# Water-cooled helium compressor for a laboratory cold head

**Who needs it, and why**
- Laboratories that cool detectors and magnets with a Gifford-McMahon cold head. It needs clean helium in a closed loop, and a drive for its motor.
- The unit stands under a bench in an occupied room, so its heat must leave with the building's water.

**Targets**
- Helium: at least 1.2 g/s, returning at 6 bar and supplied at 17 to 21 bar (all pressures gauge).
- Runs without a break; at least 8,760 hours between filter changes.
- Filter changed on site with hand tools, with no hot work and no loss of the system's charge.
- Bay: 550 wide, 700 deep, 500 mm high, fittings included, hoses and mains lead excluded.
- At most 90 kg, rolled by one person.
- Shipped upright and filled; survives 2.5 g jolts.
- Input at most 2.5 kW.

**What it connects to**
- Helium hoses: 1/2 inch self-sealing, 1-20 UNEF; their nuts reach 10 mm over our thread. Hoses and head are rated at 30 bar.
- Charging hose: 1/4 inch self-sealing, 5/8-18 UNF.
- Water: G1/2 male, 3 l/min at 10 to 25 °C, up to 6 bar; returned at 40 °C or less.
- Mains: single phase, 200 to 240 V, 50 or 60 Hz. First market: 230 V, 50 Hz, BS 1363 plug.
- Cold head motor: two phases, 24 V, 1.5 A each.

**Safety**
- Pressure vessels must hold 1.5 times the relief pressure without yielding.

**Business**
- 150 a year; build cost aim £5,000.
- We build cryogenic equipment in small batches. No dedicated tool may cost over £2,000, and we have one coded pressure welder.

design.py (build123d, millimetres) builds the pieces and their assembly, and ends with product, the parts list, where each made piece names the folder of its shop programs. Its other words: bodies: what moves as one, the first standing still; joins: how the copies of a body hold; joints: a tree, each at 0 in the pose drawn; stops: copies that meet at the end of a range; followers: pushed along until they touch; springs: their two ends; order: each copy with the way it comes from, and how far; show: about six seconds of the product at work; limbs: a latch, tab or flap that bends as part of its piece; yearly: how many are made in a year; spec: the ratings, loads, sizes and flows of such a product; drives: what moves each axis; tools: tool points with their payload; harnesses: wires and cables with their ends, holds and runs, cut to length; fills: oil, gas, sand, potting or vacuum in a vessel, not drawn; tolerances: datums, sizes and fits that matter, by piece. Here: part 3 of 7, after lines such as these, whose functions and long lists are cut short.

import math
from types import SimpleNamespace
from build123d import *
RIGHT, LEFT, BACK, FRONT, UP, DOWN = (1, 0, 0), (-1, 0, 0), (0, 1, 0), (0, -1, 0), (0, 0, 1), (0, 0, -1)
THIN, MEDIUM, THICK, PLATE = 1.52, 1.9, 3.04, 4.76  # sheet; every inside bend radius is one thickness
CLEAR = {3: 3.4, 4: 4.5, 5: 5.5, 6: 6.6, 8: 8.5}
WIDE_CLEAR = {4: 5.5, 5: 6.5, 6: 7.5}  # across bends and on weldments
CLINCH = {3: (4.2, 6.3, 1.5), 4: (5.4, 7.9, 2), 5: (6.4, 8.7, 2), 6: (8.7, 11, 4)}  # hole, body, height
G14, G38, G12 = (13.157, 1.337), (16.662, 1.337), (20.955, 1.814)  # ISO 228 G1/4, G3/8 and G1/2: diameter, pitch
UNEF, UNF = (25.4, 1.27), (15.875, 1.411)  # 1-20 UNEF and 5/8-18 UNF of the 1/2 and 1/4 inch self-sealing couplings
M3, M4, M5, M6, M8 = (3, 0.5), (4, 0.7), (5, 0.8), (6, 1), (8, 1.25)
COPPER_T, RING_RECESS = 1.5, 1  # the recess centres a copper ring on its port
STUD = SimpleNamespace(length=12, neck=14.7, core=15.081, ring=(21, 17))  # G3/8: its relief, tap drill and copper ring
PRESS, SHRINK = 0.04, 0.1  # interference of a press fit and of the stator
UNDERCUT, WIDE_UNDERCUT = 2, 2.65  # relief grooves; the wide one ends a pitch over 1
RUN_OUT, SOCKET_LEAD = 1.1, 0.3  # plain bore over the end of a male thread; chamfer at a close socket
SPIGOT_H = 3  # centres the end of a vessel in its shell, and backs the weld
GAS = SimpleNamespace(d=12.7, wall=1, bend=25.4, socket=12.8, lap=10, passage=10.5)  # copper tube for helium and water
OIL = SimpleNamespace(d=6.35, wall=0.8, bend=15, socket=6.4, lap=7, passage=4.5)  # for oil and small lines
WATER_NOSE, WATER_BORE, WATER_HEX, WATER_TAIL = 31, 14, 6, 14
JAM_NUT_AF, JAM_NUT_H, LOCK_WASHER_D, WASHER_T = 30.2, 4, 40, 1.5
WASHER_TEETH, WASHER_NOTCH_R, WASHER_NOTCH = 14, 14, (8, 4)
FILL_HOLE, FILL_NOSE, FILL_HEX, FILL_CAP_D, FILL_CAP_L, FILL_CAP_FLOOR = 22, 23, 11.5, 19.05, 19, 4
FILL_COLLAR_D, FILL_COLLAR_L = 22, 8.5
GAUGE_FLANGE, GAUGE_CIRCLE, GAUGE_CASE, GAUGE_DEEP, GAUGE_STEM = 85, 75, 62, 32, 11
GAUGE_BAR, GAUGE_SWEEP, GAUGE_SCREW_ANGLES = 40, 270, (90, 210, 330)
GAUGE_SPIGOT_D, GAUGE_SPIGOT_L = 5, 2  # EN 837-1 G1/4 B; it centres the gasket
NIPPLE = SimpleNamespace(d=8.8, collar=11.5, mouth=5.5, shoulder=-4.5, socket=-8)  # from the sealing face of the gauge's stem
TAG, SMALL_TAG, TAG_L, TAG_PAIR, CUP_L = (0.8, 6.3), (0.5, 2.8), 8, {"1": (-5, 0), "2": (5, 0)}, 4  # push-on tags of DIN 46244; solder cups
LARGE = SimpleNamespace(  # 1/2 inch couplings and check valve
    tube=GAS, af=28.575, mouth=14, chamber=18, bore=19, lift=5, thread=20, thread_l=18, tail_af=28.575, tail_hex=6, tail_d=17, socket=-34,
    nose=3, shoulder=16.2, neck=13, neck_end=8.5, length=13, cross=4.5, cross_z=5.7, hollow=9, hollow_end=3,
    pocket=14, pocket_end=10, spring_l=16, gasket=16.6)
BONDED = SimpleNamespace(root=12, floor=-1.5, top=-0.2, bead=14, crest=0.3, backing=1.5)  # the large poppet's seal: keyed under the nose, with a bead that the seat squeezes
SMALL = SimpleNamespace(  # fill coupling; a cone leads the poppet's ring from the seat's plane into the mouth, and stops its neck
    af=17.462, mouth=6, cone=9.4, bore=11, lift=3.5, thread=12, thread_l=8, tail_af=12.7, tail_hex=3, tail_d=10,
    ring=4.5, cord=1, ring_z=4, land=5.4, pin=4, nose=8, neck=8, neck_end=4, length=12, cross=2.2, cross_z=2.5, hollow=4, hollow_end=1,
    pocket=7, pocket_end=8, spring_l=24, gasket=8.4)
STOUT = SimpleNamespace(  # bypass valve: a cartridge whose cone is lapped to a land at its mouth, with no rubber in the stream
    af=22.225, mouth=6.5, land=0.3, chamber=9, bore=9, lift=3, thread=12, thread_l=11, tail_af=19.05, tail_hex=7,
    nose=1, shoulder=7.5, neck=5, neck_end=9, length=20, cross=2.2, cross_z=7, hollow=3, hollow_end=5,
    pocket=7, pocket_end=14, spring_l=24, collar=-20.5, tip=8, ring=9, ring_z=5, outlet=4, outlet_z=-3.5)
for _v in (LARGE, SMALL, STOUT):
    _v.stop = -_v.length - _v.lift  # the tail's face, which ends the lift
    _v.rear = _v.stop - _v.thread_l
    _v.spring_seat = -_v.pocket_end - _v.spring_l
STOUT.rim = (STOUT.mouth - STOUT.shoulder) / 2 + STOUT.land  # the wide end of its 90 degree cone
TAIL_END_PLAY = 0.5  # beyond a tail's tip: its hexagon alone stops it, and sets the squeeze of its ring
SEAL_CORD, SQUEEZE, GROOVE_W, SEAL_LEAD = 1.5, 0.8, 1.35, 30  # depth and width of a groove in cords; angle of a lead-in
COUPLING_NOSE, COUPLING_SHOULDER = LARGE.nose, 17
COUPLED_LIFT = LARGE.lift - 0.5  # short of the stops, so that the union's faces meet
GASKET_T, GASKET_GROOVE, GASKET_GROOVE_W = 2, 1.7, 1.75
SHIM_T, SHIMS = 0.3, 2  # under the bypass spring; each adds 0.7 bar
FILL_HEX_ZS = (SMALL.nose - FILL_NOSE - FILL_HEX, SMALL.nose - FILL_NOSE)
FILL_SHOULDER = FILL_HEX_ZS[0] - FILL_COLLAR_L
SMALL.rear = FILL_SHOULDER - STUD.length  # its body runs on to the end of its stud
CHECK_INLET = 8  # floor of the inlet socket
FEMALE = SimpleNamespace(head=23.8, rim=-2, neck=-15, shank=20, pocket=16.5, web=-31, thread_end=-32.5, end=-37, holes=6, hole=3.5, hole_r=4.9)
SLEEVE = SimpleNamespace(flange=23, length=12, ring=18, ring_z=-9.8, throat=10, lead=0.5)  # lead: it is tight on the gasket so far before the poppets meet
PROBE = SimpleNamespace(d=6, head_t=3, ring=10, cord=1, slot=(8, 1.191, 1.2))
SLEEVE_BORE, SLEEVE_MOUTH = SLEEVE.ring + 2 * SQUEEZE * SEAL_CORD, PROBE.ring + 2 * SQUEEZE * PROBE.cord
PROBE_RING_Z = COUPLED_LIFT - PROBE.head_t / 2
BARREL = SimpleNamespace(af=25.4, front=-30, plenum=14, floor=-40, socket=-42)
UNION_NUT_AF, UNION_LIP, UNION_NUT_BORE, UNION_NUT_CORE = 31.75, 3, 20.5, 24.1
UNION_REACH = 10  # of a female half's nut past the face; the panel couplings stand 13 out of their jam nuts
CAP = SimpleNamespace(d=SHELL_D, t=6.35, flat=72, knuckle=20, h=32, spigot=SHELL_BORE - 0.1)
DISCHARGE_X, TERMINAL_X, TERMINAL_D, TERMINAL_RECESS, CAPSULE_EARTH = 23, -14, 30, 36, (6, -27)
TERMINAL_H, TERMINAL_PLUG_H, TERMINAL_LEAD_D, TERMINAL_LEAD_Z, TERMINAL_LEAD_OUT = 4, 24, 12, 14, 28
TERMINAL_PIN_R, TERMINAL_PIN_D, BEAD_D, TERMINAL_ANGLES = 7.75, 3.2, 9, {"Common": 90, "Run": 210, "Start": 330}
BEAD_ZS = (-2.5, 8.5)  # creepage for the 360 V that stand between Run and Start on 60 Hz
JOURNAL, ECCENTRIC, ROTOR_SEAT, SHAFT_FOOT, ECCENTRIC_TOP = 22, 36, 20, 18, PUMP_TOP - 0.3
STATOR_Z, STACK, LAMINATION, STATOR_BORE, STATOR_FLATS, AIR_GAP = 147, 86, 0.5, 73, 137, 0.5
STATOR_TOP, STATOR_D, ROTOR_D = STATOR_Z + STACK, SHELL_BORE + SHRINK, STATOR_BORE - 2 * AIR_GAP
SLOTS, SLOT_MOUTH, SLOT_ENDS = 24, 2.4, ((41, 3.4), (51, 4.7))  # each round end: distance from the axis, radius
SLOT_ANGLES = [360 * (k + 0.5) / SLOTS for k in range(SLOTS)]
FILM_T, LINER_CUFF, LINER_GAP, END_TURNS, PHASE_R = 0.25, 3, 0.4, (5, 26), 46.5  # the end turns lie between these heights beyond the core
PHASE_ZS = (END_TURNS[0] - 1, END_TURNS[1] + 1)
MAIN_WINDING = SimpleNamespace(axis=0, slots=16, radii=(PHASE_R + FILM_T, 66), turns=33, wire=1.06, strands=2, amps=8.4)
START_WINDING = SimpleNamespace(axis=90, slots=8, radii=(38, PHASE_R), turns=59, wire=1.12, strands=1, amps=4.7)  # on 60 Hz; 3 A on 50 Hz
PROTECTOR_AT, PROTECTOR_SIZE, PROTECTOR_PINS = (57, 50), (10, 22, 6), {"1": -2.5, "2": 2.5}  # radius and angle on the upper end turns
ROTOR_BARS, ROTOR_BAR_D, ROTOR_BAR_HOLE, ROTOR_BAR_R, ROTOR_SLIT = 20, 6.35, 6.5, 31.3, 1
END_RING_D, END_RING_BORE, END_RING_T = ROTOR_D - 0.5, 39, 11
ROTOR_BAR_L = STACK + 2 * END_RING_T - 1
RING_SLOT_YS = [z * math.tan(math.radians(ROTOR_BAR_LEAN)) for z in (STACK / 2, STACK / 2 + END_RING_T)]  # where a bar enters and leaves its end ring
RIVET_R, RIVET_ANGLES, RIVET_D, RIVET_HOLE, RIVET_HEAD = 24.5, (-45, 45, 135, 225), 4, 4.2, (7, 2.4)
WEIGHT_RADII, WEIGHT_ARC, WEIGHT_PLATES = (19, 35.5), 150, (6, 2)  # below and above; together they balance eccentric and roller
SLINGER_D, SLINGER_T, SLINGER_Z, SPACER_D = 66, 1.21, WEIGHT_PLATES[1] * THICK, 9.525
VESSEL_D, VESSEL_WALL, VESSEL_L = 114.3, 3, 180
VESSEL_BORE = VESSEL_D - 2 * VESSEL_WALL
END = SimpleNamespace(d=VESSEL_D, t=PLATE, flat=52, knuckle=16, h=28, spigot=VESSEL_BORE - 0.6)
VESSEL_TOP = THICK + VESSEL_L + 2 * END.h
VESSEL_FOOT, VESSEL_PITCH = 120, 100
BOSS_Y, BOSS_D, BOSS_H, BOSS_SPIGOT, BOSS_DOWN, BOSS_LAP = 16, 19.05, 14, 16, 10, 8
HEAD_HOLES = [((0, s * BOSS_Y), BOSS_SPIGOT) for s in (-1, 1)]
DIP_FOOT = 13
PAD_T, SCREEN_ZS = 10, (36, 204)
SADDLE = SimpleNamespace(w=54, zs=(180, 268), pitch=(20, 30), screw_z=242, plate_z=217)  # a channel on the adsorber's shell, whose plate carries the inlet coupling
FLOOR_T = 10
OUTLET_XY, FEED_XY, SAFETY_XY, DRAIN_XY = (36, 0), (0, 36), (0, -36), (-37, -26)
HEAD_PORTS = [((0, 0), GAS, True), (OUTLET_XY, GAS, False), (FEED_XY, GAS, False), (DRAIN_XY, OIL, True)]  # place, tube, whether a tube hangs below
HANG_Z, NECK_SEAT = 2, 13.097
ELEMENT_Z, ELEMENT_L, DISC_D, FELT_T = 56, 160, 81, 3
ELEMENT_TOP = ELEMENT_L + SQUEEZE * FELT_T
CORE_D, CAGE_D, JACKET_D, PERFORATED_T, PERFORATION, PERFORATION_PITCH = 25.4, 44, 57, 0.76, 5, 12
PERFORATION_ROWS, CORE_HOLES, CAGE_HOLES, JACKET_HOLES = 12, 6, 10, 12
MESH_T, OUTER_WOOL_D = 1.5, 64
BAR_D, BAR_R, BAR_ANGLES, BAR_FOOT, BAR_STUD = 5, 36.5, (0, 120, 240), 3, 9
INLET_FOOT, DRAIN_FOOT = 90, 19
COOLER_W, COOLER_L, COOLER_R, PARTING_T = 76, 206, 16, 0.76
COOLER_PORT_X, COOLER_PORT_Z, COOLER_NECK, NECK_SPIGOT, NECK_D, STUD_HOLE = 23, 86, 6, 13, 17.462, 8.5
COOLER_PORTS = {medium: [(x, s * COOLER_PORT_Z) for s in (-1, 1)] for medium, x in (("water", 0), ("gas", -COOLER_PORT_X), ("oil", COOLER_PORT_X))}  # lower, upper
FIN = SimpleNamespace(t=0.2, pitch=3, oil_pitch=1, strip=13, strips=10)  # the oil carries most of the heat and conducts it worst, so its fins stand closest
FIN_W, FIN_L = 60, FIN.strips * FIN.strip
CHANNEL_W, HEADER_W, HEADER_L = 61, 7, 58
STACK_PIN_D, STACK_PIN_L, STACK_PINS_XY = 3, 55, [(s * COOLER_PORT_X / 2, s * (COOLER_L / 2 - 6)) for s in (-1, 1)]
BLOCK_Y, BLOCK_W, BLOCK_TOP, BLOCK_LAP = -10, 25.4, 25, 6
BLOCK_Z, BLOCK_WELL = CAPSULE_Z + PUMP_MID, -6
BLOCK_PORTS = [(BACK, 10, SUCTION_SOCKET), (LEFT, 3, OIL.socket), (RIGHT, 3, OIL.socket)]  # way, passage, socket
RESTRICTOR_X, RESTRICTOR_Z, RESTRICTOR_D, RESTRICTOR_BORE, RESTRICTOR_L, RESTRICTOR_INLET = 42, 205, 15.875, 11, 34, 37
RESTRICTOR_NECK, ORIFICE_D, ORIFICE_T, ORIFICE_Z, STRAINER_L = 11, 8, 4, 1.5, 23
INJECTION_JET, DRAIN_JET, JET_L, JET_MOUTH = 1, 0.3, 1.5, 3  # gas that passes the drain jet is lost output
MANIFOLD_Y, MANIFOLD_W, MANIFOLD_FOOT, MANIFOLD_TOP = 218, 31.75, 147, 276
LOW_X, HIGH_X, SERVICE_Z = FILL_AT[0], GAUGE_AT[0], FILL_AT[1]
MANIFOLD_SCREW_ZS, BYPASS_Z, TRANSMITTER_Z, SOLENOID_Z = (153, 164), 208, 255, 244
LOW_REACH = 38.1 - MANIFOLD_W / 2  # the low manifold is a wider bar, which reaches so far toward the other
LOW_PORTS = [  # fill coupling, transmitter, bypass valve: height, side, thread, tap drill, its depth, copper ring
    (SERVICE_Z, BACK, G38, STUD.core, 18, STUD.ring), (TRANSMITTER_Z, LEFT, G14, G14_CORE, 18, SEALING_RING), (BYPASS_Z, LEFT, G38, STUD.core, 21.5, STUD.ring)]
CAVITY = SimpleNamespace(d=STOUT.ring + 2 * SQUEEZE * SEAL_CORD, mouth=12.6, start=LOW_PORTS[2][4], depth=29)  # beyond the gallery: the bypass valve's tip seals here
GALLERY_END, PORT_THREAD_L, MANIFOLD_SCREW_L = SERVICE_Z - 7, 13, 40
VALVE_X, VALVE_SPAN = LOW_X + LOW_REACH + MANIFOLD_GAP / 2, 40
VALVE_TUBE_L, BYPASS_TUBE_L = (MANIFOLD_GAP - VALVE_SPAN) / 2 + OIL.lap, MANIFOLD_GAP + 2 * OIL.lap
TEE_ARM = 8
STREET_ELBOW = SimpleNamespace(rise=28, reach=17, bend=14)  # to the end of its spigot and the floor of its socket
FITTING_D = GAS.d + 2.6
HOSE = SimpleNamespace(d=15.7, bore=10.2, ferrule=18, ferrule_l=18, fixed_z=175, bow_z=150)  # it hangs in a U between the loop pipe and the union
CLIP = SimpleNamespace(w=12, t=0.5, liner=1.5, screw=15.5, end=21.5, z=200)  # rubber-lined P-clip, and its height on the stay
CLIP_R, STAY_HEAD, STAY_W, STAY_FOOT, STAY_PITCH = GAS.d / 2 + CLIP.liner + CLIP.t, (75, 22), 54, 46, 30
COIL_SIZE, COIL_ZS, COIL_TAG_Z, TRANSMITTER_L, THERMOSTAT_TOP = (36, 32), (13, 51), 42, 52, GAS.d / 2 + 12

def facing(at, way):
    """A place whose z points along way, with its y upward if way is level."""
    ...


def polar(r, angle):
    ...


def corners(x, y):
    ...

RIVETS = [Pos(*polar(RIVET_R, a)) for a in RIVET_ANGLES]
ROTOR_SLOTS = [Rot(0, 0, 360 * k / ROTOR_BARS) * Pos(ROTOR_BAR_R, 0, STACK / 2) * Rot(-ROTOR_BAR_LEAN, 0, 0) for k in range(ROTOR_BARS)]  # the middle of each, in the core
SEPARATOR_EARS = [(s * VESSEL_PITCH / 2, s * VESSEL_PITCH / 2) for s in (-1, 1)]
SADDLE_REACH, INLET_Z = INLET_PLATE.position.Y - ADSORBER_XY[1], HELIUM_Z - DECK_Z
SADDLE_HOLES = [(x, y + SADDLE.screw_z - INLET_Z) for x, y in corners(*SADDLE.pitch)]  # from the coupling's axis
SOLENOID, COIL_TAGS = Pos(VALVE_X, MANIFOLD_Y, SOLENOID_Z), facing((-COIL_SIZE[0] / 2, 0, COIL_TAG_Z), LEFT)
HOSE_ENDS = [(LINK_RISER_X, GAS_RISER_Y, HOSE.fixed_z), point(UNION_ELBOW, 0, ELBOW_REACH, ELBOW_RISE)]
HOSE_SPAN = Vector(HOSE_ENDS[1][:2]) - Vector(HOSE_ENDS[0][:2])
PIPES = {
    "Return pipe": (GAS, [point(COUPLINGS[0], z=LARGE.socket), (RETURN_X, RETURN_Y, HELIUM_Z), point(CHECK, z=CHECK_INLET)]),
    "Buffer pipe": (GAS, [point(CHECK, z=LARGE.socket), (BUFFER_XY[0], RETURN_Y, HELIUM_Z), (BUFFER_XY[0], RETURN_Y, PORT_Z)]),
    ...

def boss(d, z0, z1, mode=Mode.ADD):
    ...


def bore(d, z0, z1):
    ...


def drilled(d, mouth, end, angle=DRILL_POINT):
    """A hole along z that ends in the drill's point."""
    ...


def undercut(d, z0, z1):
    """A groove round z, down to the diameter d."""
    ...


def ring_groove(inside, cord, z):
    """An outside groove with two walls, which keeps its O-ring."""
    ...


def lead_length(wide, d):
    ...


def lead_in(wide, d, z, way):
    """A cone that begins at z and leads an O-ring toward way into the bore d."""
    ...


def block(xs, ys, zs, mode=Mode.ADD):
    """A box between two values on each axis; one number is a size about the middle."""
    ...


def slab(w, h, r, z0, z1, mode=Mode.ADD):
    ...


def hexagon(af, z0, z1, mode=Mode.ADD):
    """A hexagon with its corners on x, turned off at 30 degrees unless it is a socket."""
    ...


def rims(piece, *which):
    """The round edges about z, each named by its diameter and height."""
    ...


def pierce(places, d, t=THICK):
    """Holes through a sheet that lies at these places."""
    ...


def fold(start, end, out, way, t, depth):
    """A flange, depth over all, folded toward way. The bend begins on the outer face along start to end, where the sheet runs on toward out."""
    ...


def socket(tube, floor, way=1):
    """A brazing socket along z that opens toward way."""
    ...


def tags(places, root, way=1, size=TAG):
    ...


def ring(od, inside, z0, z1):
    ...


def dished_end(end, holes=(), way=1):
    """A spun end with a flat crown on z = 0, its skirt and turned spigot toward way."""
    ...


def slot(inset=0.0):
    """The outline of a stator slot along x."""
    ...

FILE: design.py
def make_motor_stator(stock=0.0):
    with BuildPart() as core:
        with BuildSketch():
            Circle(STATOR_D / 2 + stock)
            Rectangle(STATOR_FLATS, STATOR_FLATS, mode=Mode.INTERSECT)  # gas rises and oil falls past the flats
            Circle(STATOR_BORE / 2 - stock, mode=Mode.SUBTRACT)
            with PolarLocations(0, SLOTS, SLOT_ANGLES[0]):
                add(slot(), mode=Mode.SUBTRACT)
            with PolarLocations(STATOR_BORE / 2, SLOTS, SLOT_ANGLES[0]):
                Rectangle(2 * SLOT_MOUTH, SLOT_MOUTH, mode=Mode.SUBTRACT)
        extrude(amount=STACK)
    return core.part


def make_slot_liner():  # its lips close over the wires, behind the slot's mouth
    with BuildPart() as liner:
        with BuildSketch(Plane.XY.offset(-LINER_CUFF)):
            add(slot())
            add(slot(FILM_T), mode=Mode.SUBTRACT)
            Rectangle(2 * SLOT_ENDS[0][0], LINER_GAP, mode=Mode.SUBTRACT)
        extrude(amount=STACK + 2 * LINER_CUFF)
    return liner.part


def winding(phase):  # the bundles of wire are solid, and their end turns one ring at each end
    """Concentric coils in the slots furthest from the phase's axis."""
    (inner, outer), (low, high) = phase.radii, END_TURNS
    angles = sorted(SLOT_ANGLES, key=lambda a: abs(polar(1, a - phase.axis)[0]))[:phase.slots]
    with BuildPart() as coils:
        with BuildSketch(Plane.XY.offset(STACK / 2)) as sides:
            with Locations(*[Rot(0, 0, a) for a in angles]):
                add(slot(FILM_T))
        extrude(amount=STACK / 2 + LINER_CUFF, both=True)
        with BuildSketch(Plane.XY.offset(STACK / 2)):  # where the wires pass the other phase
            add(sides.sketch_local)
            Circle(outer - 0.5, mode=Mode.INTERSECT)
            Circle(inner + 0.5, mode=Mode.SUBTRACT)
        extrude(amount=(STACK + low + high) / 2, both=True)
        with BuildSketch(Plane.XZ):
            with Locations(((inner + outer) / 2, STACK / 2)), GridLocations(0, STACK + low + high, 1, 2):
                RectangleRounded(outer - inner, high - low, 3)
        revolve(axis=Axis.Z)
    return coils.part


def make_main_winding():
    return winding(MAIN_WINDING)


def make_start_winding():
    return winding(START_WINDING)


def make_phase_separator():
    return ring(2 * (PHASE_R + FILM_T), 2 * PHASE_R, *PHASE_ZS)


def make_winding_protector():
    w, length, h = PROTECTOR_SIZE
    with BuildPart() as can:
        block(w, length, (0, h))
        fillet(can.edges().filter_by(Axis.Y), 2)
        with Locations(*[facing((x, length / 2, h / 2), BACK) for x in PROTECTOR_PINS.values()]):
            boss(1.6, 0, CUP_L)
    return can.part


def make_motor_rotor(stock=0.0):  # the slots move on from sheet to sheet; the rivet holes stay in line
    with BuildPart() as core:
        with BuildSketch():
            Circle(ROTOR_D / 2 + stock)
            Circle(ROTOR_SEAT / 2 - stock, mode=Mode.SUBTRACT)
            with Locations(*RIVETS):
                Circle(RIVET_HOLE / 2, mode=Mode.SUBTRACT)
        extrude(amount=STACK)
        with BuildPart(mode=Mode.PRIVATE) as skewed:
            with BuildSketch():
                Circle(ROTOR_BAR_HOLE / 2)
                Rectangle(ROTOR_BAR_HOLE, ROTOR_SLIT, align=(Align.MIN, Align.CENTER))
            extrude(amount=ROTOR_BAR_L / 2, both=True)
        with Locations(*ROTOR_SLOTS):
            add(skewed.part, mode=Mode.SUBTRACT)
    return core.part


def make_rotor_bar():
    with BuildPart() as bar:
        Cylinder(ROTOR_BAR_D / 2, ROTOR_BAR_L)
    return bar.part


def make_end_ring():  # its slots let it pass straight over the leaning bars; the braze fills their ends
    with BuildPart() as piece:
        add(ring(END_RING_D, END_RING_BORE, 0, END_RING_T))
        with BuildSketch(), PolarLocations(ROTOR_BAR_R, ROTOR_BARS), Locations((0, sum(RING_SLOT_YS) / 2)):
            SlotCenterToCenter(RING_SLOT_YS[1] - RING_SLOT_YS[0], ROTOR_BAR_HOLE, rotation=90)
        extrude(amount=END_RING_T, mode=Mode.SUBTRACT)
        pierce(RIVETS, RIVET_HOLE, END_RING_T)
    return piece.part


def make_balance_plate():
    inner, outer = WEIGHT_RADII
    with BuildPart() as plate:
        with BuildSketch() as outline:
            with BuildLine():
                near = CenterArc((0, 0), inner, -WEIGHT_ARC / 2, WEIGHT_ARC)
                far = CenterArc((0, 0), outer, -WEIGHT_ARC / 2, WEIGHT_ARC)
                Line(near @ 0, far @ 0)
                Line(near @ 1, far @ 1)
            make_face()
            fillet(outline.vertices(), 2)
        extrude(amount=THICK)
        pierce(RIVETS[:2], RIVET_HOLE)
    return plate.part


def make_oil_slinger():  # throws the oil that rises with the gas onto the end turns, away from the outlet
    with BuildPart() as disc:
        boss(SLINGER_D, 0, SLINGER_T)
        pierce(RIVETS, RIVET_HOLE)
    return disc.part


def make_slinger_spacer():
    return ring(SPACER_D, CLEAR[4], 0, SLINGER_Z)


def pin_holes(d, z0, z1):
    with Locations(*[polar(TERMINAL_PIN_R, a) for a in TERMINAL_ANGLES.values()]):
        bore(d, z0, z1)


def make_glass_terminal():
    with BuildPart() as terminal:
        boss(TERMINAL_D - 0.2, -CAP.t, TERMINAL_H)
        boss(TERMINAL_D + 4, -CAP.t - 1.5, -CAP.t)
        bore(TERMINAL_D - 3, -CAP.t - 1.5, 2)
        pin_holes(BEAD_D, 2, TERMINAL_H)
    return terminal.part


def make_terminal_bead():
    return ring(BEAD_D, TERMINAL_PIN_D, *BEAD_ZS)


def make_terminal_plug():
    with BuildPart() as plug:
        boss(TERMINAL_D + 2, TERMINAL_H, TERMINAL_PLUG_H)
        fillet(rims(plug, (TERMINAL_D + 2, TERMINAL_PLUG_H)), 3)
        with Locations(facing((0, 0, TERMINAL_LEAD_Z), FRONT)):
            boss(TERMINAL_LEAD_D, 0, TERMINAL_LEAD_OUT)
        pin_holes(BEAD_D + 0.2, TERMINAL_H, BEAD_ZS[1] + 0.2)
        pin_holes(TERMINAL_PIN_D, TERMINAL_H, 18)
    return plug.part


# ---------------------------------------------------------------- adsorber, buffer, separator

def make_vessel_shell():
    return ring(VESSEL_D, VESSEL_BORE, 0, VESSEL_L)


def make_vessel_bottom():
    return dished_end(END)


def make_vessel_head():
    return dished_end(END, HEAD_HOLES, -1)


def make_vessel_foot():
    with BuildPart() as foot:
        slab(VESSEL_FOOT, VESSEL_FOOT, 10, 0, THICK)
        bore(40, 0, THICK)  # welded to the bottom round this hole
        pierce(corners(VESSEL_PITCH, VESSEL_PITCH), WIDE_CLEAR[6])
    return foot.part


def make_inlet_saddle():  # about the adsorber's axis; both legs are welded along the shell
    half, (low, high) = SADDLE.w / 2 - 2 * THICK, SADDLE.zs
    legs = SADDLE_REACH - math.sqrt((VESSEL_D / 2) ** 2 - (SADDLE.w / 2 - THICK) ** 2)
    with BuildPart() as saddle:
        block(2 * half, (SADDLE_REACH - THICK, SADDLE_REACH), SADDLE.zs)
        for s in (-1, 1):
            fold((s * half, SADDLE_REACH, low), (s * half, SADDLE_REACH, high), (s, 0, 0), FRONT, THICK, legs)
        pierce([facing((x, SADDLE_REACH, INLET_Z + y), BACK) for x, y in SADDLE_HOLES], CLINCH[6][0])
    return saddle.part


def make_inlet_plate():  # about the coupling's axis; it takes the spanner's torque and the union's weight off the elbow
    with BuildPart() as plate:
        with BuildSketch() as outline:
            Rectangle(SADDLE.w, INLET_Z - SADDLE.plate_z, align=(Align.CENTER, Align.MAX))
            fillet(outline.vertices().group_by(Axis.Y)[0], 5)
            Circle(SADDLE.w / 2)
        extrude(amount=THICK)
        bore(UNEF[0] + 0.6, 0, THICK)
        pierce(SADDLE_HOLES, WIDE_CLEAR[6])
    return plate.part


def make_port_boss():
    with BuildPart() as piece:
        boss(BOSS_D, 0, BOSS_H)
        boss(BOSS_SPIGOT - 0.1, -BOSS_DOWN, 0)
        bore(GAS.passage, -BOSS_DOWN, BOSS_H)
        socket(GAS, BOSS_H - GAS.lap)
        bore(GAS.socket, -BOSS_DOWN, BOSS_LAP - BOSS_DOWN)  # for a dip tube
        chamfer(rims(piece, (BOSS_D, BOSS_H), (BOSS_SPIGOT - 0.1, -BOSS_DOWN)), 0.5)
    return piece.part


def straight_tube(tube, z0, z1):
    return ring(tube.d, tube.d - 2 * tube.wall, z0, z1)


def make_dip_tube():  # leads the gas under the charcoal, and lifts oil out of the buffer
    return straight_tube(GAS, DIP_FOOT, VESSEL_TOP - BOSS_DOWN + BOSS_LAP)


def packing(height, play=0.0):
    """A layer that fills a vessel round its dip tube."""
    with BuildPart() as layer:
        boss(VESSEL_BORE - play, 0, height)
        with Locations((0, BOSS_Y)):
            bore(GAS.d + 0.1 + play, 0, height)
    return layer.part


def make_adsorber_screen():
    holes = [polar(r, 360 * k / n) for r, n in ((11, 6), (22, 12), (33, 18), (44, 24)) for k in range(n)]
    with BuildPart() as screen:
        add(packing(THIN, 0.3))
        pierce([at for at in holes if math.dist(at, (0, BOSS_Y)) > 12], 6)
    return screen.part


def make_filter_pad():
    return packing(PAD_T)


def make_charcoal():
    return packing(SCREEN_ZS[1] - SCREEN_ZS[0] - THIN - 2 * PAD_T, 1)


def make_separator_shell():
    return ring(VESSEL_D, VESSEL_BORE, THICK + FLOOR_T, VESSEL_TOP)


def make_separator_floor():
    top = FLOOR_T + SPIGOT_H
    with BuildPart() as floor:
        boss(VESSEL_D, 0, FLOOR_T)
        boss(VESSEL_BORE - 0.3, FLOOR_T, top)
        chamfer(rims(floor, (VESSEL_D, 0), (VESSEL_BORE - 0.3, top)), 1)
    return floor.part


def make_separator_head():
    with BuildPart() as head:
        boss(VESSEL_D, 0, BOSS_H)
        boss(VESSEL_BORE - 0.3, -SPIGOT_H, 0)
        chamfer(rims(head, (VESSEL_D, BOSS_H), (VESSEL_BORE - 0.3, -SPIGOT_H)), 1)
        for at, tube, below in HEAD_PORTS:
            with Locations(at):
                bore(tube.passage, -SPIGOT_H, BOSS_H)
                bore(NECK_SEAT, BOSS_H - SPIGOT_H, BOSS_H)
                if below:
                    bore(tube.socket, -SPIGOT_H, HANG_Z)
        with Locations(SAFETY_XY):
            bore(G14[0], -SPIGOT_H, BOSS_H)
    return head.part


def make_separator_foot():
    with BuildPart() as foot:
        with BuildSketch():
            SlotCenterToCenter(math.dist(*SEPARATOR_EARS) - 24, 44, rotation=45)
            Circle(14, mode=Mode.SUBTRACT)
        extrude(amount=THICK)
        pierce(SEPARATOR_EARS, WIDE_CLEAR[6])
    return foot.part


def make_inlet_tube():
    return straight_tube(GAS, INLET_FOOT, VESSEL_TOP + HANG_Z)


def make_drain_tube():
    return straight_tube(OIL, DRAIN_FOOT, VESSEL_TOP + HANG_Z)


def make_lower_element_disc():
    with BuildPart() as disc:
        boss(DISC_D, 0, THIN)
        pierce([polar(BAR_R, a) for a in BAR_ANGLES], M4[0] + 0.2)
    return disc.part


def make_upper_element_disc():
    with BuildPart() as disc:
        add(make_lower_element_disc())
        bore(GAS.d + 0.2, 0, THIN)
    return disc.part


def perforated_tube(d, around):
    levels = [ELEMENT_L / 2 + (i - (PERFORATION_ROWS - 1) / 2) * PERFORATION_PITCH for i in range(PERFORATION_ROWS)]
    with BuildPart() as tube:
        add(ring(d, d - 2 * PERFORATED_T, 0, ELEMENT_L))
        with Locations(*[facing((0, 0, z), (*polar(1, 360 * (k + 0.5) / around), 0)) for z in levels for k in range(around)]):
            bore(PERFORATION, d / 2 - 3, d / 2 + 1)
    return tube.part


def make_element_core():
    return perforated_tube(CORE_D, CORE_HOLES)


def make_element_cage():
    return perforated_tube(CAGE_D, CAGE_HOLES)


def make_element_jacket():
    return perforated_tube(JACKET_D, JACKET_HOLES)


def make_support_bar():  # its shoulders set how far the nuts squeeze the element's seal
    top = ELEMENT_TOP + BAR_STUD
    with BuildPart() as bar:
        boss(BAR_D, 0, ELEMENT_TOP)
        boss(M4[0], -BAR_FOOT, top)
        chamfer(rims(bar, (M4[0], -BAR_FOOT), (M4[0], top)), 0.5)
    return bar.part


def make_coarse_wool():
    return ring(CAGE_D - 2 * PERFORATED_T, CORE_D, 0, ELEMENT_L)


def make_drain_mesh():
    return ring(CAGE_D + 2 * MESH_T, CAGE_D, 0, ELEMENT_L)


def make_fine_wool():
    return ring(JACKET_D - 2 * PERFORATED_T, CAGE_D + 2 * MESH_T, 0, ELEMENT_L)


def make_outer_wool():  # the second stage, for the mist that the first lets pass
    return ring(OUTER_WOOL_D, JACKET_D, 0, ELEMENT_L)


def make_outer_mesh():
    return ring(OUTER_WOOL_D + 2 * MESH_T, OUTER_WOOL_D, 0, ELEMENT_L)


def make_element_seal():  # squeezed onto the layers, so that no gas passes over their ends; it bears the heat of welding
    return ring(OUTER_WOOL_D + 2 * MESH_T, GAS.d + 0.3, -FELT_T, 0)


def make_safety_valve():
    with BuildPart() as valve:
        boss(G14[0], -11, 0)
        hexagon(19, 0, 12)
        boss(17, 12, 44)
        boss(12, 44, 50)
        bore(6, -11, 10)
        with Locations(facing((0, 0, 19), RIGHT)):  # vents above the seat
            bore(5, -10, 10)
    return valve.part


# ---------------------------------------------------------------- couplings and valves

def poppet_chamber(v):
    """From the seat backward: the chamber, the poppet's bore, the tail's thread with its relief, and the recess of the seal."""
    bore(v.chamber, v.stop, 0)
    bore(v.bore, v.stop, -v.neck_end)  # the poppet's skirt lands on this step, which sets the squeeze of its seal
    bore(v.thread, v.rear, v.stop)
    bore(v.thread + 0.4, v.stop + TAIL_END_PLAY - UNDERCUT, v.stop + TAIL_END_PLAY)
    bore(v.thread + 0.1, v.rear, v.rear + SEAL_CORD + RUN_OUT)
    bore(v.thread + 4, v.rear, v.rear + SQUEEZE * SEAL_CORD)

def poppet_skirt(v):
    """Guides the poppet and takes its spring; cross holes lead into its hollow."""
    boss(v.bore - 0.1, -v.length, -v.neck_end)
    bore(v.hollow, -v.length, -v.hollow_end)
    bore(v.pocket, -v.length, -v.pocket_end)
    for way in (RIGHT, BACK):
        with Locations(facing((0, 0, -v.cross_z), way)):
            bore(v.cross, -v.bore, v.bore)


def port_stud(shoulder, way):
    """A G3/8 stud that runs from its shoulder toward way."""
    end = shoulder + way * STUD.length
    with BuildPart() as stud:
        boss(G38[0], shoulder, end)
        undercut(STUD.neck, shoulder, shoulder + way * WIDE_UNDERCUT)
        chamfer(rims(stud, (G38[0], end)), 0.9)
    return stud.part


def valve_tail(v, shoulder):
    """Screws into a valve's body, seats its spring and stops its poppet."""
    with BuildPart() as tail:
        boss(v.thread, v.rear, v.stop)
        chamfer(rims(tail, (v.thread, v.stop)), 0.6)
        hexagon(v.tail_af, shoulder, v.rear)
        bore(v.pocket, v.spring_seat, v.stop)
    return tail.part


def brazed_tail(v):
    with BuildPart() as tail:
        add(valve_tail(v, v.rear - v.tail_hex))
        boss(v.tail_d, v.socket - v.tube.lap, v.rear - v.tail_hex)
        bore(v.tube.passage, v.socket, v.spring_seat)
        socket(v.tube, v.socket, -1)
    return tail.part


def make_large_poppet():  # gas passes round the nose, in by the cross holes and out through the spring
    v, s = LARGE, BONDED
    with BuildPart() as piece:
        boss(v.mouth - 0.2, s.top, v.nose)
        boss(s.root, s.floor, s.top)
        boss(v.shoulder, s.floor - s.backing, s.floor)
        boss(v.neck, -v.neck_end, s.floor)
        chamfer(rims(piece, (v.mouth - 0.2, v.nose)), 0.3)
        poppet_skirt(v)
    return piece.part


def make_large_poppet_seal():  # vulcanised into the poppet's groove and onto its shoulder, so that the gas cannot lift it
    s, rim = BONDED, LARGE.shoulder / 2
    with BuildPart() as seal:
        with BuildSketch(Plane.XZ):
            with BuildLine():
                Polyline((s.bead / 2, s.top), (s.root / 2, s.top), (s.root / 2, s.floor), (rim, s.floor), (rim, s.top))
                ThreePointArc((rim, s.top), ((s.bead / 2 + rim) / 2, s.crest), (s.bead / 2, s.top))
            make_face()
        revolve(axis=Axis.Z)
    return seal.part


def make_small_poppet():  # its pin lies flush with the fill coupling's face
    v, seat = SMALL, lead_length(SMALL.cone, SMALL.neck)
    with BuildPart() as piece:
        boss(v.pin, v.land, v.nose)
        boss(v.mouth - 0.1, seat, v.land)
        chamfer(rims(piece, (v.pin, v.nose), (v.mouth - 0.1, v.land)), 0.2)
        ring_groove(v.ring, v.cord, v.ring_z)
        boss(v.neck, -v.neck_end, seat)
        with Locations((0, 0, seat)):
            Cone(v.neck / 2, (v.mouth - 0.1) / 2, lead_length(v.neck, v.mouth - 0.1), align=(Align.CENTER, Align.CENTER, Align.MIN))
        poppet_skirt(v)
    return piece.part


def make_bypass_poppet(stock=0.0):
    v = STOUT
    with BuildPart() as piece:
        boss(v.shoulder, v.rim - 1, v.nose)
        chamfer(rims(piece, (v.shoulder, v.nose)), v.nose - v.rim - stock * math.sqrt(2))
        boss(v.neck, -v.neck_end, v.rim)
        poppet_skirt(v)
    return piece.part


def make_union_poppet():  # it stands fast in the nose's web: the sleeve shuts on its head, which pushes the male half open
    head, (slot_l, slot_w, slot_deep) = SLEEVE_MOUTH - 0.1, PROBE.slot
    with BuildPart() as piece:
        boss(head, COUPLED_LIFT - PROBE.head_t, COUPLED_LIFT)
        ring_groove(PROBE.ring, PROBE.cord, PROBE_RING_Z)
        boss(PROBE.d, FEMALE.web, COUPLED_LIFT)
        boss(M4[0], FEMALE.end, FEMALE.web)
        chamfer(rims(piece, (M4[0], FEMALE.end)), 0.5)
        with BuildSketch(Plane.XY.offset(COUPLED_LIFT)):  # for a screwdriver
            SlotOverall(slot_l, slot_w)
        extrude(amount=-slot_deep, mode=Mode.SUBTRACT)
    return piece.part


def make_coupling_tail():
    return brazed_tail(LARGE)


def make_bypass_tail():
    return valve_tail(STOUT, STOUT.rear - STOUT.tail_hex)


def make_bypass_shim():
    return ring(STOUT.pocket - 0.3, STOUT.hollow, 0, SHIM_T)


def make_fill_tail():  # a hollow screw inside the body's stud, which seats the spring and stops the poppet
    v = SMALL
    with BuildPart() as tail:
        hexagon(v.tail_af, v.rear - v.tail_hex, v.stop)
        bore(2 * v.tail_af, v.rear, v.stop)  # its corners bear on the stud's end
        boss(v.tail_d, v.rear, v.stop)
        boss(v.thread, v.rear, v.rear + v.thread_l)
        chamfer(rims(tail, (v.tail_d, v.stop), (v.thread, v.rear + v.thread_l)), 0.5)
        bore(v.pocket, v.spring_seat, v.stop)
        bore(OIL.passage, v.rear - v.tail_hex, v.spring_seat)
    return tail.part


def gasket_groove(v, face):
    add(ring(v.gasket + 2 * GASKET_GROOVE_W, v.gasket, face - GASKET_GROOVE, face), mode=Mode.SUBTRACT)


def make_coupling_body():  # male half of a 1/2 inch self-sealing coupling
    with BuildPart() as body:
        hexagon(LARGE.af, LARGE.rear, 0)
        bore(2 * LARGE.af, -COUPLING_SHOULDER, 0)  # its corners bear on the panel
        boss(UNEF[0], -COUPLING_SHOULDER, COUPLING_NOSE)
        chamfer(rims(body, (UNEF[0], COUPLING_NOSE)), 1)
        bore(LARGE.mouth, 0, COUPLING_NOSE)
        poppet_chamber(LARGE)
        gasket_groove(LARGE, COUPLING_NOSE)
    return body.part


def face_gasket(v):  # stretched into its groove, which leaves it room to spread
    return ring(v.gasket + 2.2, v.gasket - 0.4, 0, GASKET_T)


def make_lock_washer():
    with BuildPart() as washer:
        add(ring(LOCK_WASHER_D, UNEF[0] + 0.6, 0, WASHER_T))
        with BuildSketch(), PolarLocations(WASHER_NOTCH_R, WASHER_TEETH):
            SlotOverall(*WASHER_NOTCH)
        extrude(amount=WASHER_T, mode=Mode.SUBTRACT)
    return washer.part


def make_union_barrel():  # brazed on behind the nut; a second spanner holds it
    b = BARREL
    with BuildPart() as barrel:
        hexagon(b.af, b.socket, b.front)
        boss(LARGE.tail_d, b.socket - GAS.lap, b.socket)
        bore(FEMALE.shank + 0.1, FEMALE.end, b.front)
        bore(b.plenum, b.floor, FEMALE.end)
        bore(GAS.passage, b.socket, b.floor)
        socket(GAS, b.socket, -1)
    return barrel.part


def make_union_sleeve():  # spring and gas press its face on the male half's gasket before either valve opens, and until both have shut
    s, step = SLEEVE, -SLEEVE.lead - PROBE.head_t
    with BuildPart() as sleeve:
        boss(s.flange, FEMALE.rim, 0)
        boss(SLEEVE_BORE - 0.1, -s.length, FEMALE.rim)
        chamfer(rims(sleeve, (s.flange, 0), (SLEEVE_BORE - 0.1, -s.length)), 0.3)
        ring_groove(s.ring, SEAL_CORD, s.ring_z)
        bore(s.throat, -s.length, step)
        bore(SLEEVE_MOUTH, step, 0)  # the step lands behind the poppet's head
        lead_in(SLEEVE_MOUTH + 0.8, SLEEVE_MOUTH, 0, -1)
    return sleeve.part


def make_union_nose():  # the sleeve slides in its head
    v, floor = FEMALE, -SLEEVE.length - 0.5
    with BuildPart() as nose:
        boss(v.head, v.neck, v.rim)
        boss(v.shank, v.end, v.neck)
        chamfer(rims(nose, (v.shank, v.end)), 0.5)
        bore(SLEEVE_BORE, floor, v.rim)
        lead_in(SLEEVE_BORE + 0.8, SLEEVE_BORE, v.rim, -1)
        bore(v.pocket, v.web, floor)
        bore(M4[0], v.end, v.web)
        bore(M4[0] + 0.1, v.thread_end, v.web)
        with PolarLocations(v.hole_r, v.holes):
            bore(v.hole, v.end, v.web)
    return nose.part


def make_union_nut():
    with BuildPart() as nut:
        hexagon(UNION_NUT_AF, FEMALE.neck - UNION_LIP, UNION_REACH)
        bore(UNION_NUT_BORE, FEMALE.neck - UNION_LIP, FEMALE.neck)
        bore(UNION_NUT_CORE, FEMALE.neck, 0)
        bore(UNEF[0], 0, UNION_REACH)
        bore(UNEF[0] + 0.4, -WIDE_UNDERCUT, 0)
    return nut.part


def inline_body(v, inlet):
    with BuildPart() as body:
        hexagon(v.af, v.rear, inlet - 2)
        boss(v.tail_d, inlet - 2, inlet + v.tube.lap)
        poppet_chamber(v)
        bore(v.mouth, 0, v.nose + 1)
        bore(v.tube.passage, 0, inlet)
        socket(v.tube, inlet)
    return body.part


def make_check_valve_body():
    return inline_body(LARGE, CHECK_INLET)


def make_bypass_valve_body():  # set on the bench and screwed into the low manifold: in at its tip, out at its side
    v, tip = STOUT, CAVITY.d - 0.1
    with BuildPart() as body:
        boss(tip, v.collar, v.tip)
        chamfer(rims(body, (tip, v.tip)), 0.5)
        ring_groove(v.ring, SEAL_CORD, v.ring_z)
        add(port_stud(v.collar, 1))
        hexagon(v.af, v.rear, v.collar)
        poppet_chamber(v)
        bore(v.mouth, 0, v.tip)
        chamfer(rims(body, (v.mouth, 0)), v.land)
        with Locations(facing((0, 0, v.outlet_z), BACK)):
            bore(v.outlet, -tip, tip)
    return body.part


def make_fill_body():  # male half of a 1/4 inch self-sealing coupling, in one piece with its stud
    v, (back, front) = SMALL, FILL_HEX_ZS
    with BuildPart() as body:
        boss(UNF[0], front, v.nose)
        chamfer(rims(body, (UNF[0], v.nose)), 1)
        hexagon(v.af, FILL_SHOULDER, front)
        boss(FILL_COLLAR_D, FILL_SHOULDER, back)
        add(port_stud(FILL_SHOULDER, -1))
        bore(v.mouth, 0, v.nose)
        lead_in(v.cone, v.mouth, 0, 1)
        bore(v.bore, v.rear, 0)
        bore(v.thread, v.rear, v.rear + v.thread_l + RUN_OUT)
        bore(v.thread + 0.1, v.rear, v.rear + UNDERCUT)
        gasket_groove(v, v.nose)
    return body.part


def make_fill_cap():  # diamond knurled; its floor lies on z = 0
    mouth = FILL_CAP_FLOOR - FILL_CAP_L
    with BuildPart() as cap:
        boss(FILL_CAP_D, mouth, FILL_CAP_FLOOR)
        chamfer(rims(cap, (FILL_CAP_D, FILL_CAP_FLOOR), (FILL_CAP_D, mouth)), 0.7)
        bore(UNF[0], mouth, 0)
        bore(UNF[0] + 0.3, -WIDE_UNDERCUT, 0)
    return cap.part


def o_ring(inside, cord):
    with BuildPart() as piece:
        Torus((inside + cord) / 2, cord / 2)
    return piece.part


def manifold(inner, reach):
    """An upright bar with a gallery, fed from the top, and the sockets of bypass and solenoid in the face that lies reach toward inner."""
    half = MANIFOLD_W / 2
    block((-inner[0] * half, inner[0] * reach), MANIFOLD_W, (MANIFOLD_FOOT, MANIFOLD_TOP))
    drilled(GAS.passage, MANIFOLD_TOP, GALLERY_END)
    socket(GAS, MANIFOLD_TOP - GAS.lap)
    with Locations(*[facing((0, 0, z), inner) for z in (BYPASS_Z, SOLENOID_Z)]):
        bore(OIL.passage, 0, reach)
        socket(OIL, reach - OIL.lap)
    with Locations(*[facing((0, 0, z), FRONT) for z in MANIFOLD_SCREW_ZS]):
        bore(WIDE_CLEAR[5], -half, half)


def make_low_manifold():
    half = MANIFOLD_W / 2
    with BuildPart() as bar:
        manifold(RIGHT, LOW_REACH)
        for z, way, size, core, depth, copper in LOW_PORTS:
            with Locations(facing((0, 0, z), way)):
                bore(copper[0] + 0.5, half - RING_RECESS, half)
                bore(size[0], half - PORT_THREAD_L, half)
                bore(core, half - depth, half)
        with Locations(facing((0, 0, BYPASS_Z), LEFT)):
            bore(CAVITY.d, half - CAVITY.depth, 0)
            lead_in(CAVITY.mouth, CAVITY.d, half - CAVITY.start, -1)
    return bar.part


def make_high_manifold():
    with BuildPart() as bar:
        manifold(LEFT, MANIFOLD_W / 2)
        with Locations(facing((0, 0, SERVICE_Z), FRONT)):  # to the gauge
            bore(OIL.passage, 0, MANIFOLD_W)
            socket(OIL, MANIFOLD_W / 2 - OIL.lap)
    return bar.part


def make_valve_tube():
    return straight_tube(OIL, 0, VALVE_TUBE_L)


def make_bypass_tube():
    return straight_tube(OIL, 0, BYPASS_TUBE_L)


def make_gauge_nut():  # G1/4; it swivels, so that the dial stays upright
    end = NIPPLE.shoulder - UNION_LIP
    with BuildPart() as nut:
        hexagon(SMALL.af, end, GAUGE_STEM - 1)
        bore(NIPPLE.d + 0.2, end, 0)
        bore(G14[0], NIPPLE.shoulder, GAUGE_STEM)
        bore(G14[0] + 0.3, NIPPLE.shoulder, NIPPLE.shoulder + WIDE_UNDERCUT)
    return nut.part


def make_gauge_nipple():  # the gasket lies on its collar
    with BuildPart() as nipple:
        boss(NIPPLE.collar, NIPPLE.shoulder, -COPPER_T)
        boss(NIPPLE.d, NIPPLE.socket - OIL.lap, NIPPLE.shoulder)
        bore(OIL.passage, NIPPLE.socket, 0)
        bore(NIPPLE.mouth, -GAUGE_SPIGOT_L - 1, 0)  # takes the gauge's spigot
        socket(OIL, NIPPLE.socket, -1)
    return nipple.part


def make_solenoid_valve():  # open without current
    with BuildPart() as valve:
        block(30, 20, (-9, 13))
        boss(11, 13, 56)  # plunger tube
        for way in (LEFT, RIGHT):
            with Locations(facing((0, 0, 0), way)):
                boss(9, 15, VALVE_SPAN / 2 + OIL.lap)
                bore(3, 0, VALVE_SPAN / 2)
                socket(OIL, VALVE_SPAN / 2)
    return valve.part


def make_solenoid_coil():
    with BuildPart() as coil:
        slab(*COIL_SIZE, 5, *COIL_ZS)
        bore(11, *COIL_ZS)
        with Locations(COIL_TAGS):
            tags(TAG_PAIR, 0)
    return coil.part


def make_pressure_transmitter():
    with BuildPart() as body:
        boss(G14[0], -12, 0)
        hexagon(22, 0, 10)
        boss(21, 10, 38)
        boss(12, 38, TRANSMITTER_L)  # M12 plug
        bore(3.5, -12, 6)
    return body.part


# ---------------------------------------------------------------- exchanger, oil lines, pipes

def cooler_plate(t, ports, d, play=0.3):
    """A sheet of the exchanger, with holes for these media and for the pins that keep the stack in line."""
    with BuildPart() as plate:
        slab(COOLER_W, COOLER_L, COOLER_R, 0, t)
        pierce([at for medium in ports for at in COOLER_PORTS[medium]], d)
        pierce(STACK_PINS_XY, STACK_PIN_D + play)
    return plate.part


def make_cooler_front_plate():
    return cooler_plate(THICK, ["water"], NECK_SPIGOT + 0.2, 0.2)


def make_cooler_back_plate():
    return cooler_plate(THICK, ["gas", "oil"], NECK_SPIGOT + 0.2)


def make_parting_plate():
    return cooler_plate(PARTING_T, COOLER_PORTS, GAS.passage)


def cooler_frame(medium):
    """The walls of one channel: the fin's window, a header at each end of it, and a throat from there to the medium's own port."""
    with BuildPart() as frame:
        add(cooler_plate(THICK, COOLER_PORTS, GAS.passage))
        with BuildSketch():
            Rectangle(CHANNEL_W, FIN_L + 1)
            RectangleRounded(HEADER_L, FIN_L + 2 * HEADER_W, 3)
            with Locations((COOLER_PORTS[medium][0][0], 0)):
                Rectangle(HEADER_W - 1, 2 * COOLER_PORT_Z)
        extrude(amount=THICK, mode=Mode.SUBTRACT)
    return frame.part


def make_water_frame():
    return cooler_frame("water")


def make_hot_frame():
    return cooler_frame("gas")


def offset_fin(pitch):
    """Offset strips stir the flow and tie the plates together against the pressure."""
    gaps = round(FIN_W / pitch)
    with BuildPart() as strip:
        with BuildSketch(Plane.XZ):
            with Locations(*[(k * pitch, THICK / 2) for k in range(gaps + 1)]):
                Rectangle(FIN.t, THICK)
            with Locations(*[((k + 0.5) * pitch, FIN.t / 2 if k % 2 else THICK - FIN.t / 2) for k in range(-1, gaps)]):
                Rectangle(pitch, FIN.t)
        extrude(amount=-FIN.strip)
    with BuildPart() as fin:
        with Locations(*[(k % 2 * pitch / 2 - FIN_W / 2, k * FIN.strip - FIN_L / 2) for k in range(FIN.strips)]):
            add(strip.part)
        block(FIN_W + FIN.t, FIN_L, (0, THICK), Mode.INTERSECT)
    return fin.part


def make_cooler_fin():
    return offset_fin(FIN.pitch)


def make_oil_fin():
    return offset_fin(FIN.oil_pitch)


def cooler_neck(tube):
    top = COOLER_NECK + tube.lap
    with BuildPart() as neck:
        boss(NECK_D, 0, top)
        boss(NECK_SPIGOT, 0.5 - THICK, 0)
        bore(tube.passage, -THICK, top)
        socket(tube, COOLER_NECK)
        chamfer(rims(neck, (NECK_D, top), (NECK_SPIGOT, 0.5 - THICK)), 0.5)
    return neck.part


def make_large_neck():
    return cooler_neck(GAS)


def make_small_neck():
    return cooler_neck(OIL)


def make_water_bulkhead():  # G1/2 male; its shoulder lies on z = 0
    with BuildPart() as body:
        boss(G12[0], 0, WATER_NOSE)
        hexagon(LARGE.af, -WATER_HEX, 0)
        boss(LARGE.tail_d, -WATER_TAIL, -WATER_HEX)
        bore(WATER_BORE, 2, WATER_NOSE)
        bore(GAS.passage, -WATER_TAIL, 2)
        socket(GAS, GAS.lap - WATER_TAIL, -1)
        chamfer(rims(body, (G12[0], WATER_NOSE), (WATER_BORE, WATER_NOSE)), 1)
    return body.part


def make_injection_block():  # the elbow at the capsule's inlet, where both oil lines join the gas
    half = BLOCK_W / 2
    with BuildPart() as piece:
        block(BLOCK_W, BLOCK_W, (-half, BLOCK_TOP))
        drilled(GAS.passage, BLOCK_TOP, BLOCK_WELL)
        socket(GAS, BLOCK_TOP - GAS.lap)
        for way, passage, seat in BLOCK_PORTS:
            with Locations(facing((0, 0, 0), way)):
                bore(passage, 0, half)
                bore(seat, half - BLOCK_LAP, half)
    return piece.part


def make_restrictor_body():
    with BuildPart() as body:
        boss(RESTRICTOR_D, 0, RESTRICTOR_L)
        boss(RESTRICTOR_NECK, -OIL.lap, 0)
        chamfer(rims(body, (RESTRICTOR_D, 0)), 1.5)
        bore(RESTRICTOR_BORE, ORIFICE_Z + ORIFICE_T, RESTRICTOR_L)
        bore(ORIFICE_D, ORIFICE_Z, RESTRICTOR_L)
        bore(OIL.passage, 0, ORIFICE_Z)
        socket(OIL, 0, -1)
    return body.part


def make_restrictor_cap():
    foot = ORIFICE_Z + ORIFICE_T + STRAINER_L
    with BuildPart() as cap:
        boss(RESTRICTOR_BORE - 0.1, foot, RESTRICTOR_L)
        boss(RESTRICTOR_D, RESTRICTOR_L, RESTRICTOR_INLET)
        boss(RESTRICTOR_NECK, RESTRICTOR_INLET, RESTRICTOR_INLET + OIL.lap)
        chamfer(rims(cap, (RESTRICTOR_D, RESTRICTOR_INLET)), 1.5)
        bore(OIL.passage, foot, RESTRICTOR_INLET)
        socket(OIL, RESTRICTOR_INLET)
    return cap.part


def orifice(hole):
    with BuildPart() as jet:
        add(ring(ORIFICE_D + PRESS, hole, 0, ORIFICE_T))
        chamfer(rims(jet, (ORIFICE_D + PRESS, 0)), 0.6)
        drilled(JET_MOUTH, 0, ORIFICE_T - JET_L)
    return jet.part


def make_injection_orifice():
    return orifice(INJECTION_JET)


def make_drain_orifice():
    return orifice(DRAIN_JET)


def make_strainer():  # a mesh thimble on a rim; its mesh is drawn as slits
    with BuildPart() as strainer:
        boss(RESTRICTOR_BORE + PRESS / 2, 0, 2)
        chamfer(rims(strainer, (RESTRICTOR_BORE + PRESS / 2, 0)), 0.6)
        boss(8, 2, STRAINER_L - 3)
        bore(7, 0, STRAINER_L - 3.5)
        block(8, 1, (STRAINER_L - 3, STRAINER_L))  # the crimped end, which the cap holds down
        with PolarLocations(3.75, 8):
            block(2, 1.2, (4, STRAINER_L - 5), Mode.SUBTRACT)
    return strainer.part


def make_suction_tee():
    ways = [facing((0, 0, 0), way) for way in (FRONT, BACK, UP)]
    with BuildPart() as tee:
        with Locations(ways[0]):
            boss(FITTING_D, -TEE_ARM - GAS.lap, TEE_ARM + GAS.lap)
        boss(FITTING_D - 0.4, 0, TEE_ARM + GAS.lap)
        with Locations(ways[0]):
            bore(GAS.passage + 0.5, -TEE_ARM, TEE_ARM)
        bore(GAS.passage, 0, TEE_ARM)
        with Locations(*ways):
            socket(GAS, TEE_ARM)
    return tee.part


def make_discharge_elbow():
    e = STREET_ELBOW
    with BuildPart() as elbow:
        with BuildLine() as centre:
            FilletPolyline((0, 0, 0), (0, 0, e.rise), (e.reach - 2, 0, e.rise), radius=e.bend)
        with BuildSketch():
            Circle(GAS.d / 2)
            Circle(GAS.passage / 2, mode=Mode.SUBTRACT)
        sweep(path=centre.wire())
        with Locations(facing((e.reach, 0, e.rise), RIGHT)):
            add(ring(FITTING_D, GAS.passage, -2, GAS.lap))
            socket(GAS, 0)
    return elbow.part


def make_adsorber_hose():  # about its fixed socket; corrugations and braid are drawn as one wall
    span, bow, rise = HOSE_SPAN.length, HOSE.bow_z - HOSE.fixed_z, HOSE_ENDS[1][2] - HOSE.fixed_z
    with BuildPart() as hose:
        with BuildLine(Plane.XZ) as centre:
            Line((0, -HOSE.ferrule_l), (0, bow))
            CenterArc((span / 2, bow), span / 2, 180, 180)
            Line((span, bow), (span, rise - HOSE.ferrule_l))
        with BuildSketch(Plane.XY.offset(-HOSE.ferrule_l)):
            Circle(HOSE.d / 2)
            Circle(HOSE.bore / 2, mode=Mode.SUBTRACT)
        sweep(path=centre.wire())
        with Locations((0, 0, 0), (span, 0, rise)):
            add(ring(HOSE.ferrule, HOSE.bore, -HOSE.ferrule_l, 0))
            add(ring(FITTING_D, GAS.socket, 0, GAS.lap))
    return hose.part


def make_pipe_clip():  # on a pipe that runs along y
    with BuildPart() as band:
        block((0, CLIP.end), CLIP.w, (0, 2 * CLIP.t))
        fillet(band.edges().filter_by(Axis.Z).group_by(Axis.X)[-1], 0.4 * CLIP.w)
        with Locations(facing((0, 0, CLIP_R), BACK)):
            boss(2 * CLIP_R, -CLIP.w / 2, CLIP.w / 2)
            bore(2 * (CLIP_R - CLIP.t), -CLIP.w, CLIP.w)
        block((0, CLIP.end), CLIP.w, (CLIP.t, CLIP.t + 0.02), Mode.SUBTRACT)  # its legs part to let the pipe in
        pierce([(CLIP.screw, 0)], CLEAR[5])
    return band.part


def make_pipe_clip_liner():
    with BuildPart() as liner:
        with Locations(facing((0, 0, CLIP_R), BACK)):
            add(ring(2 * (CLIP_R - CLIP.t), GAS.d - 0.4, -CLIP.w / 2 - 1, CLIP.w / 2 + 1))
        block(1, 2 * CLIP.w, (0, CLIP_R), Mode.SUBTRACT)  # its ends meet at the clip's legs
    return liner.part


def make_pipe(name):
    """One of PIPES, with its first end at the origin."""
    tube, route = PIPES[name]
    route = [Vector(at) - Vector(route[0]) for at in route]
    with BuildPart() as pipe:
        with BuildLine() as centre:
            FilletPolyline(*route, radius=tube.bend)
        with BuildSketch(Plane(route[0], z_dir=route[1])):
            Circle(tube.d / 2)
            Circle(tube.d / 2 - tube.wall, mode=Mode.SUBTRACT)
        sweep(path=centre.wire())
    return pipe.part


def make_thermal_switch():  # on a pipe that runs along y
    with BuildPart() as body:
        boss(16, GAS.d / 2 + 1, THERMOSTAT_TOP)
        tags(TAG_PAIR, THERMOSTAT_TOP)
    return body.part


def make_thermal_switch_clip():
    with BuildPart() as clip:
        block(10, 12, (4, GAS.d / 2 + 1))
        boss(17, GAS.d / 2 + 0.4, GAS.d / 2 + 4)  # the cup that is rolled over the switch
        bore(16, GAS.d / 2 + 1, GAS.d / 2 + 4)
        with Locations(facing((0, 0, 0), BACK)):
            boss(GAS.d + 1, -8, 8)
            bore(GAS.d, -8, 8)
        block(20, 20, (-10, -4), Mode.SUBTRACT)
    return clip.part


# ---------------------------------------------------------------- control face

def make_gauge_case():
    with BuildPart() as case:
        boss(GAUGE_FLANGE, 0, 2)
        boss(GAUGE_CASE + 5, 2, 7)
        fillet(rims(case, (GAUGE_FLANGE, 2), (GAUGE_CASE + 5, 7)), 1.2)
        boss(GAUGE_CASE, 8 - GAUGE_DEEP, 0)
        block(14, 14, (-GAUGE_DEEP, 8 - GAUGE_DEEP))
        boss(G14[0], -GAUGE_DEEP - GAUGE_STEM, -GAUGE_DEEP)
        boss(GAUGE_SPIGOT_D, -GAUGE_DEEP - GAUGE_STEM - GAUGE_SPIGOT_L, -GAUGE_DEEP)
        bore(3, -GAUGE_DEEP - GAUGE_STEM - GAUGE_SPIGOT_L, -GAUGE_DEEP)
        bore(GAUGE_CASE - 3, 0, 7)
        bore(2.1, -6, 0)
        pierce([polar(GAUGE_CIRCLE / 2, a) for a in GAUGE_SCREW_ANGLES], CLEAR[3])
    return case.part


def make_gauge_dial():
    with BuildPart() as dial:
        add(ring(GAUGE_CASE - 3, 2.1, 0, 0.6))
        with BuildSketch(Plane.XY.offset(0.6)):
            with PolarLocations(26, 41, -45, 270, endpoint=True):
                Rectangle(2.5, 0.4)
            with PolarLocations(25, 9, -45, 270, endpoint=True):
                Rectangle(4.5, 0.9)
        extrude(amount=-0.6, mode=Mode.SUBTRACT)
    return dial.part


def make_gauge_pointer():
    with BuildPart() as pointer:
        with BuildSketch(Plane.XY.offset(1.6)):
            Polygon((-8, -1.5), (24, -0.3), (24, 0.3), (-8, 1.5), align=None, rotation=225)
        extrude(amount=0.5)
        boss(6, 0.6, 3.9)
        boss(2, -6, 0.6)
    return pointer.part


def make_gauge_window():
    with BuildPart() as window:
        boss(GAUGE_CASE - 3, 4, 6)
    return window.part
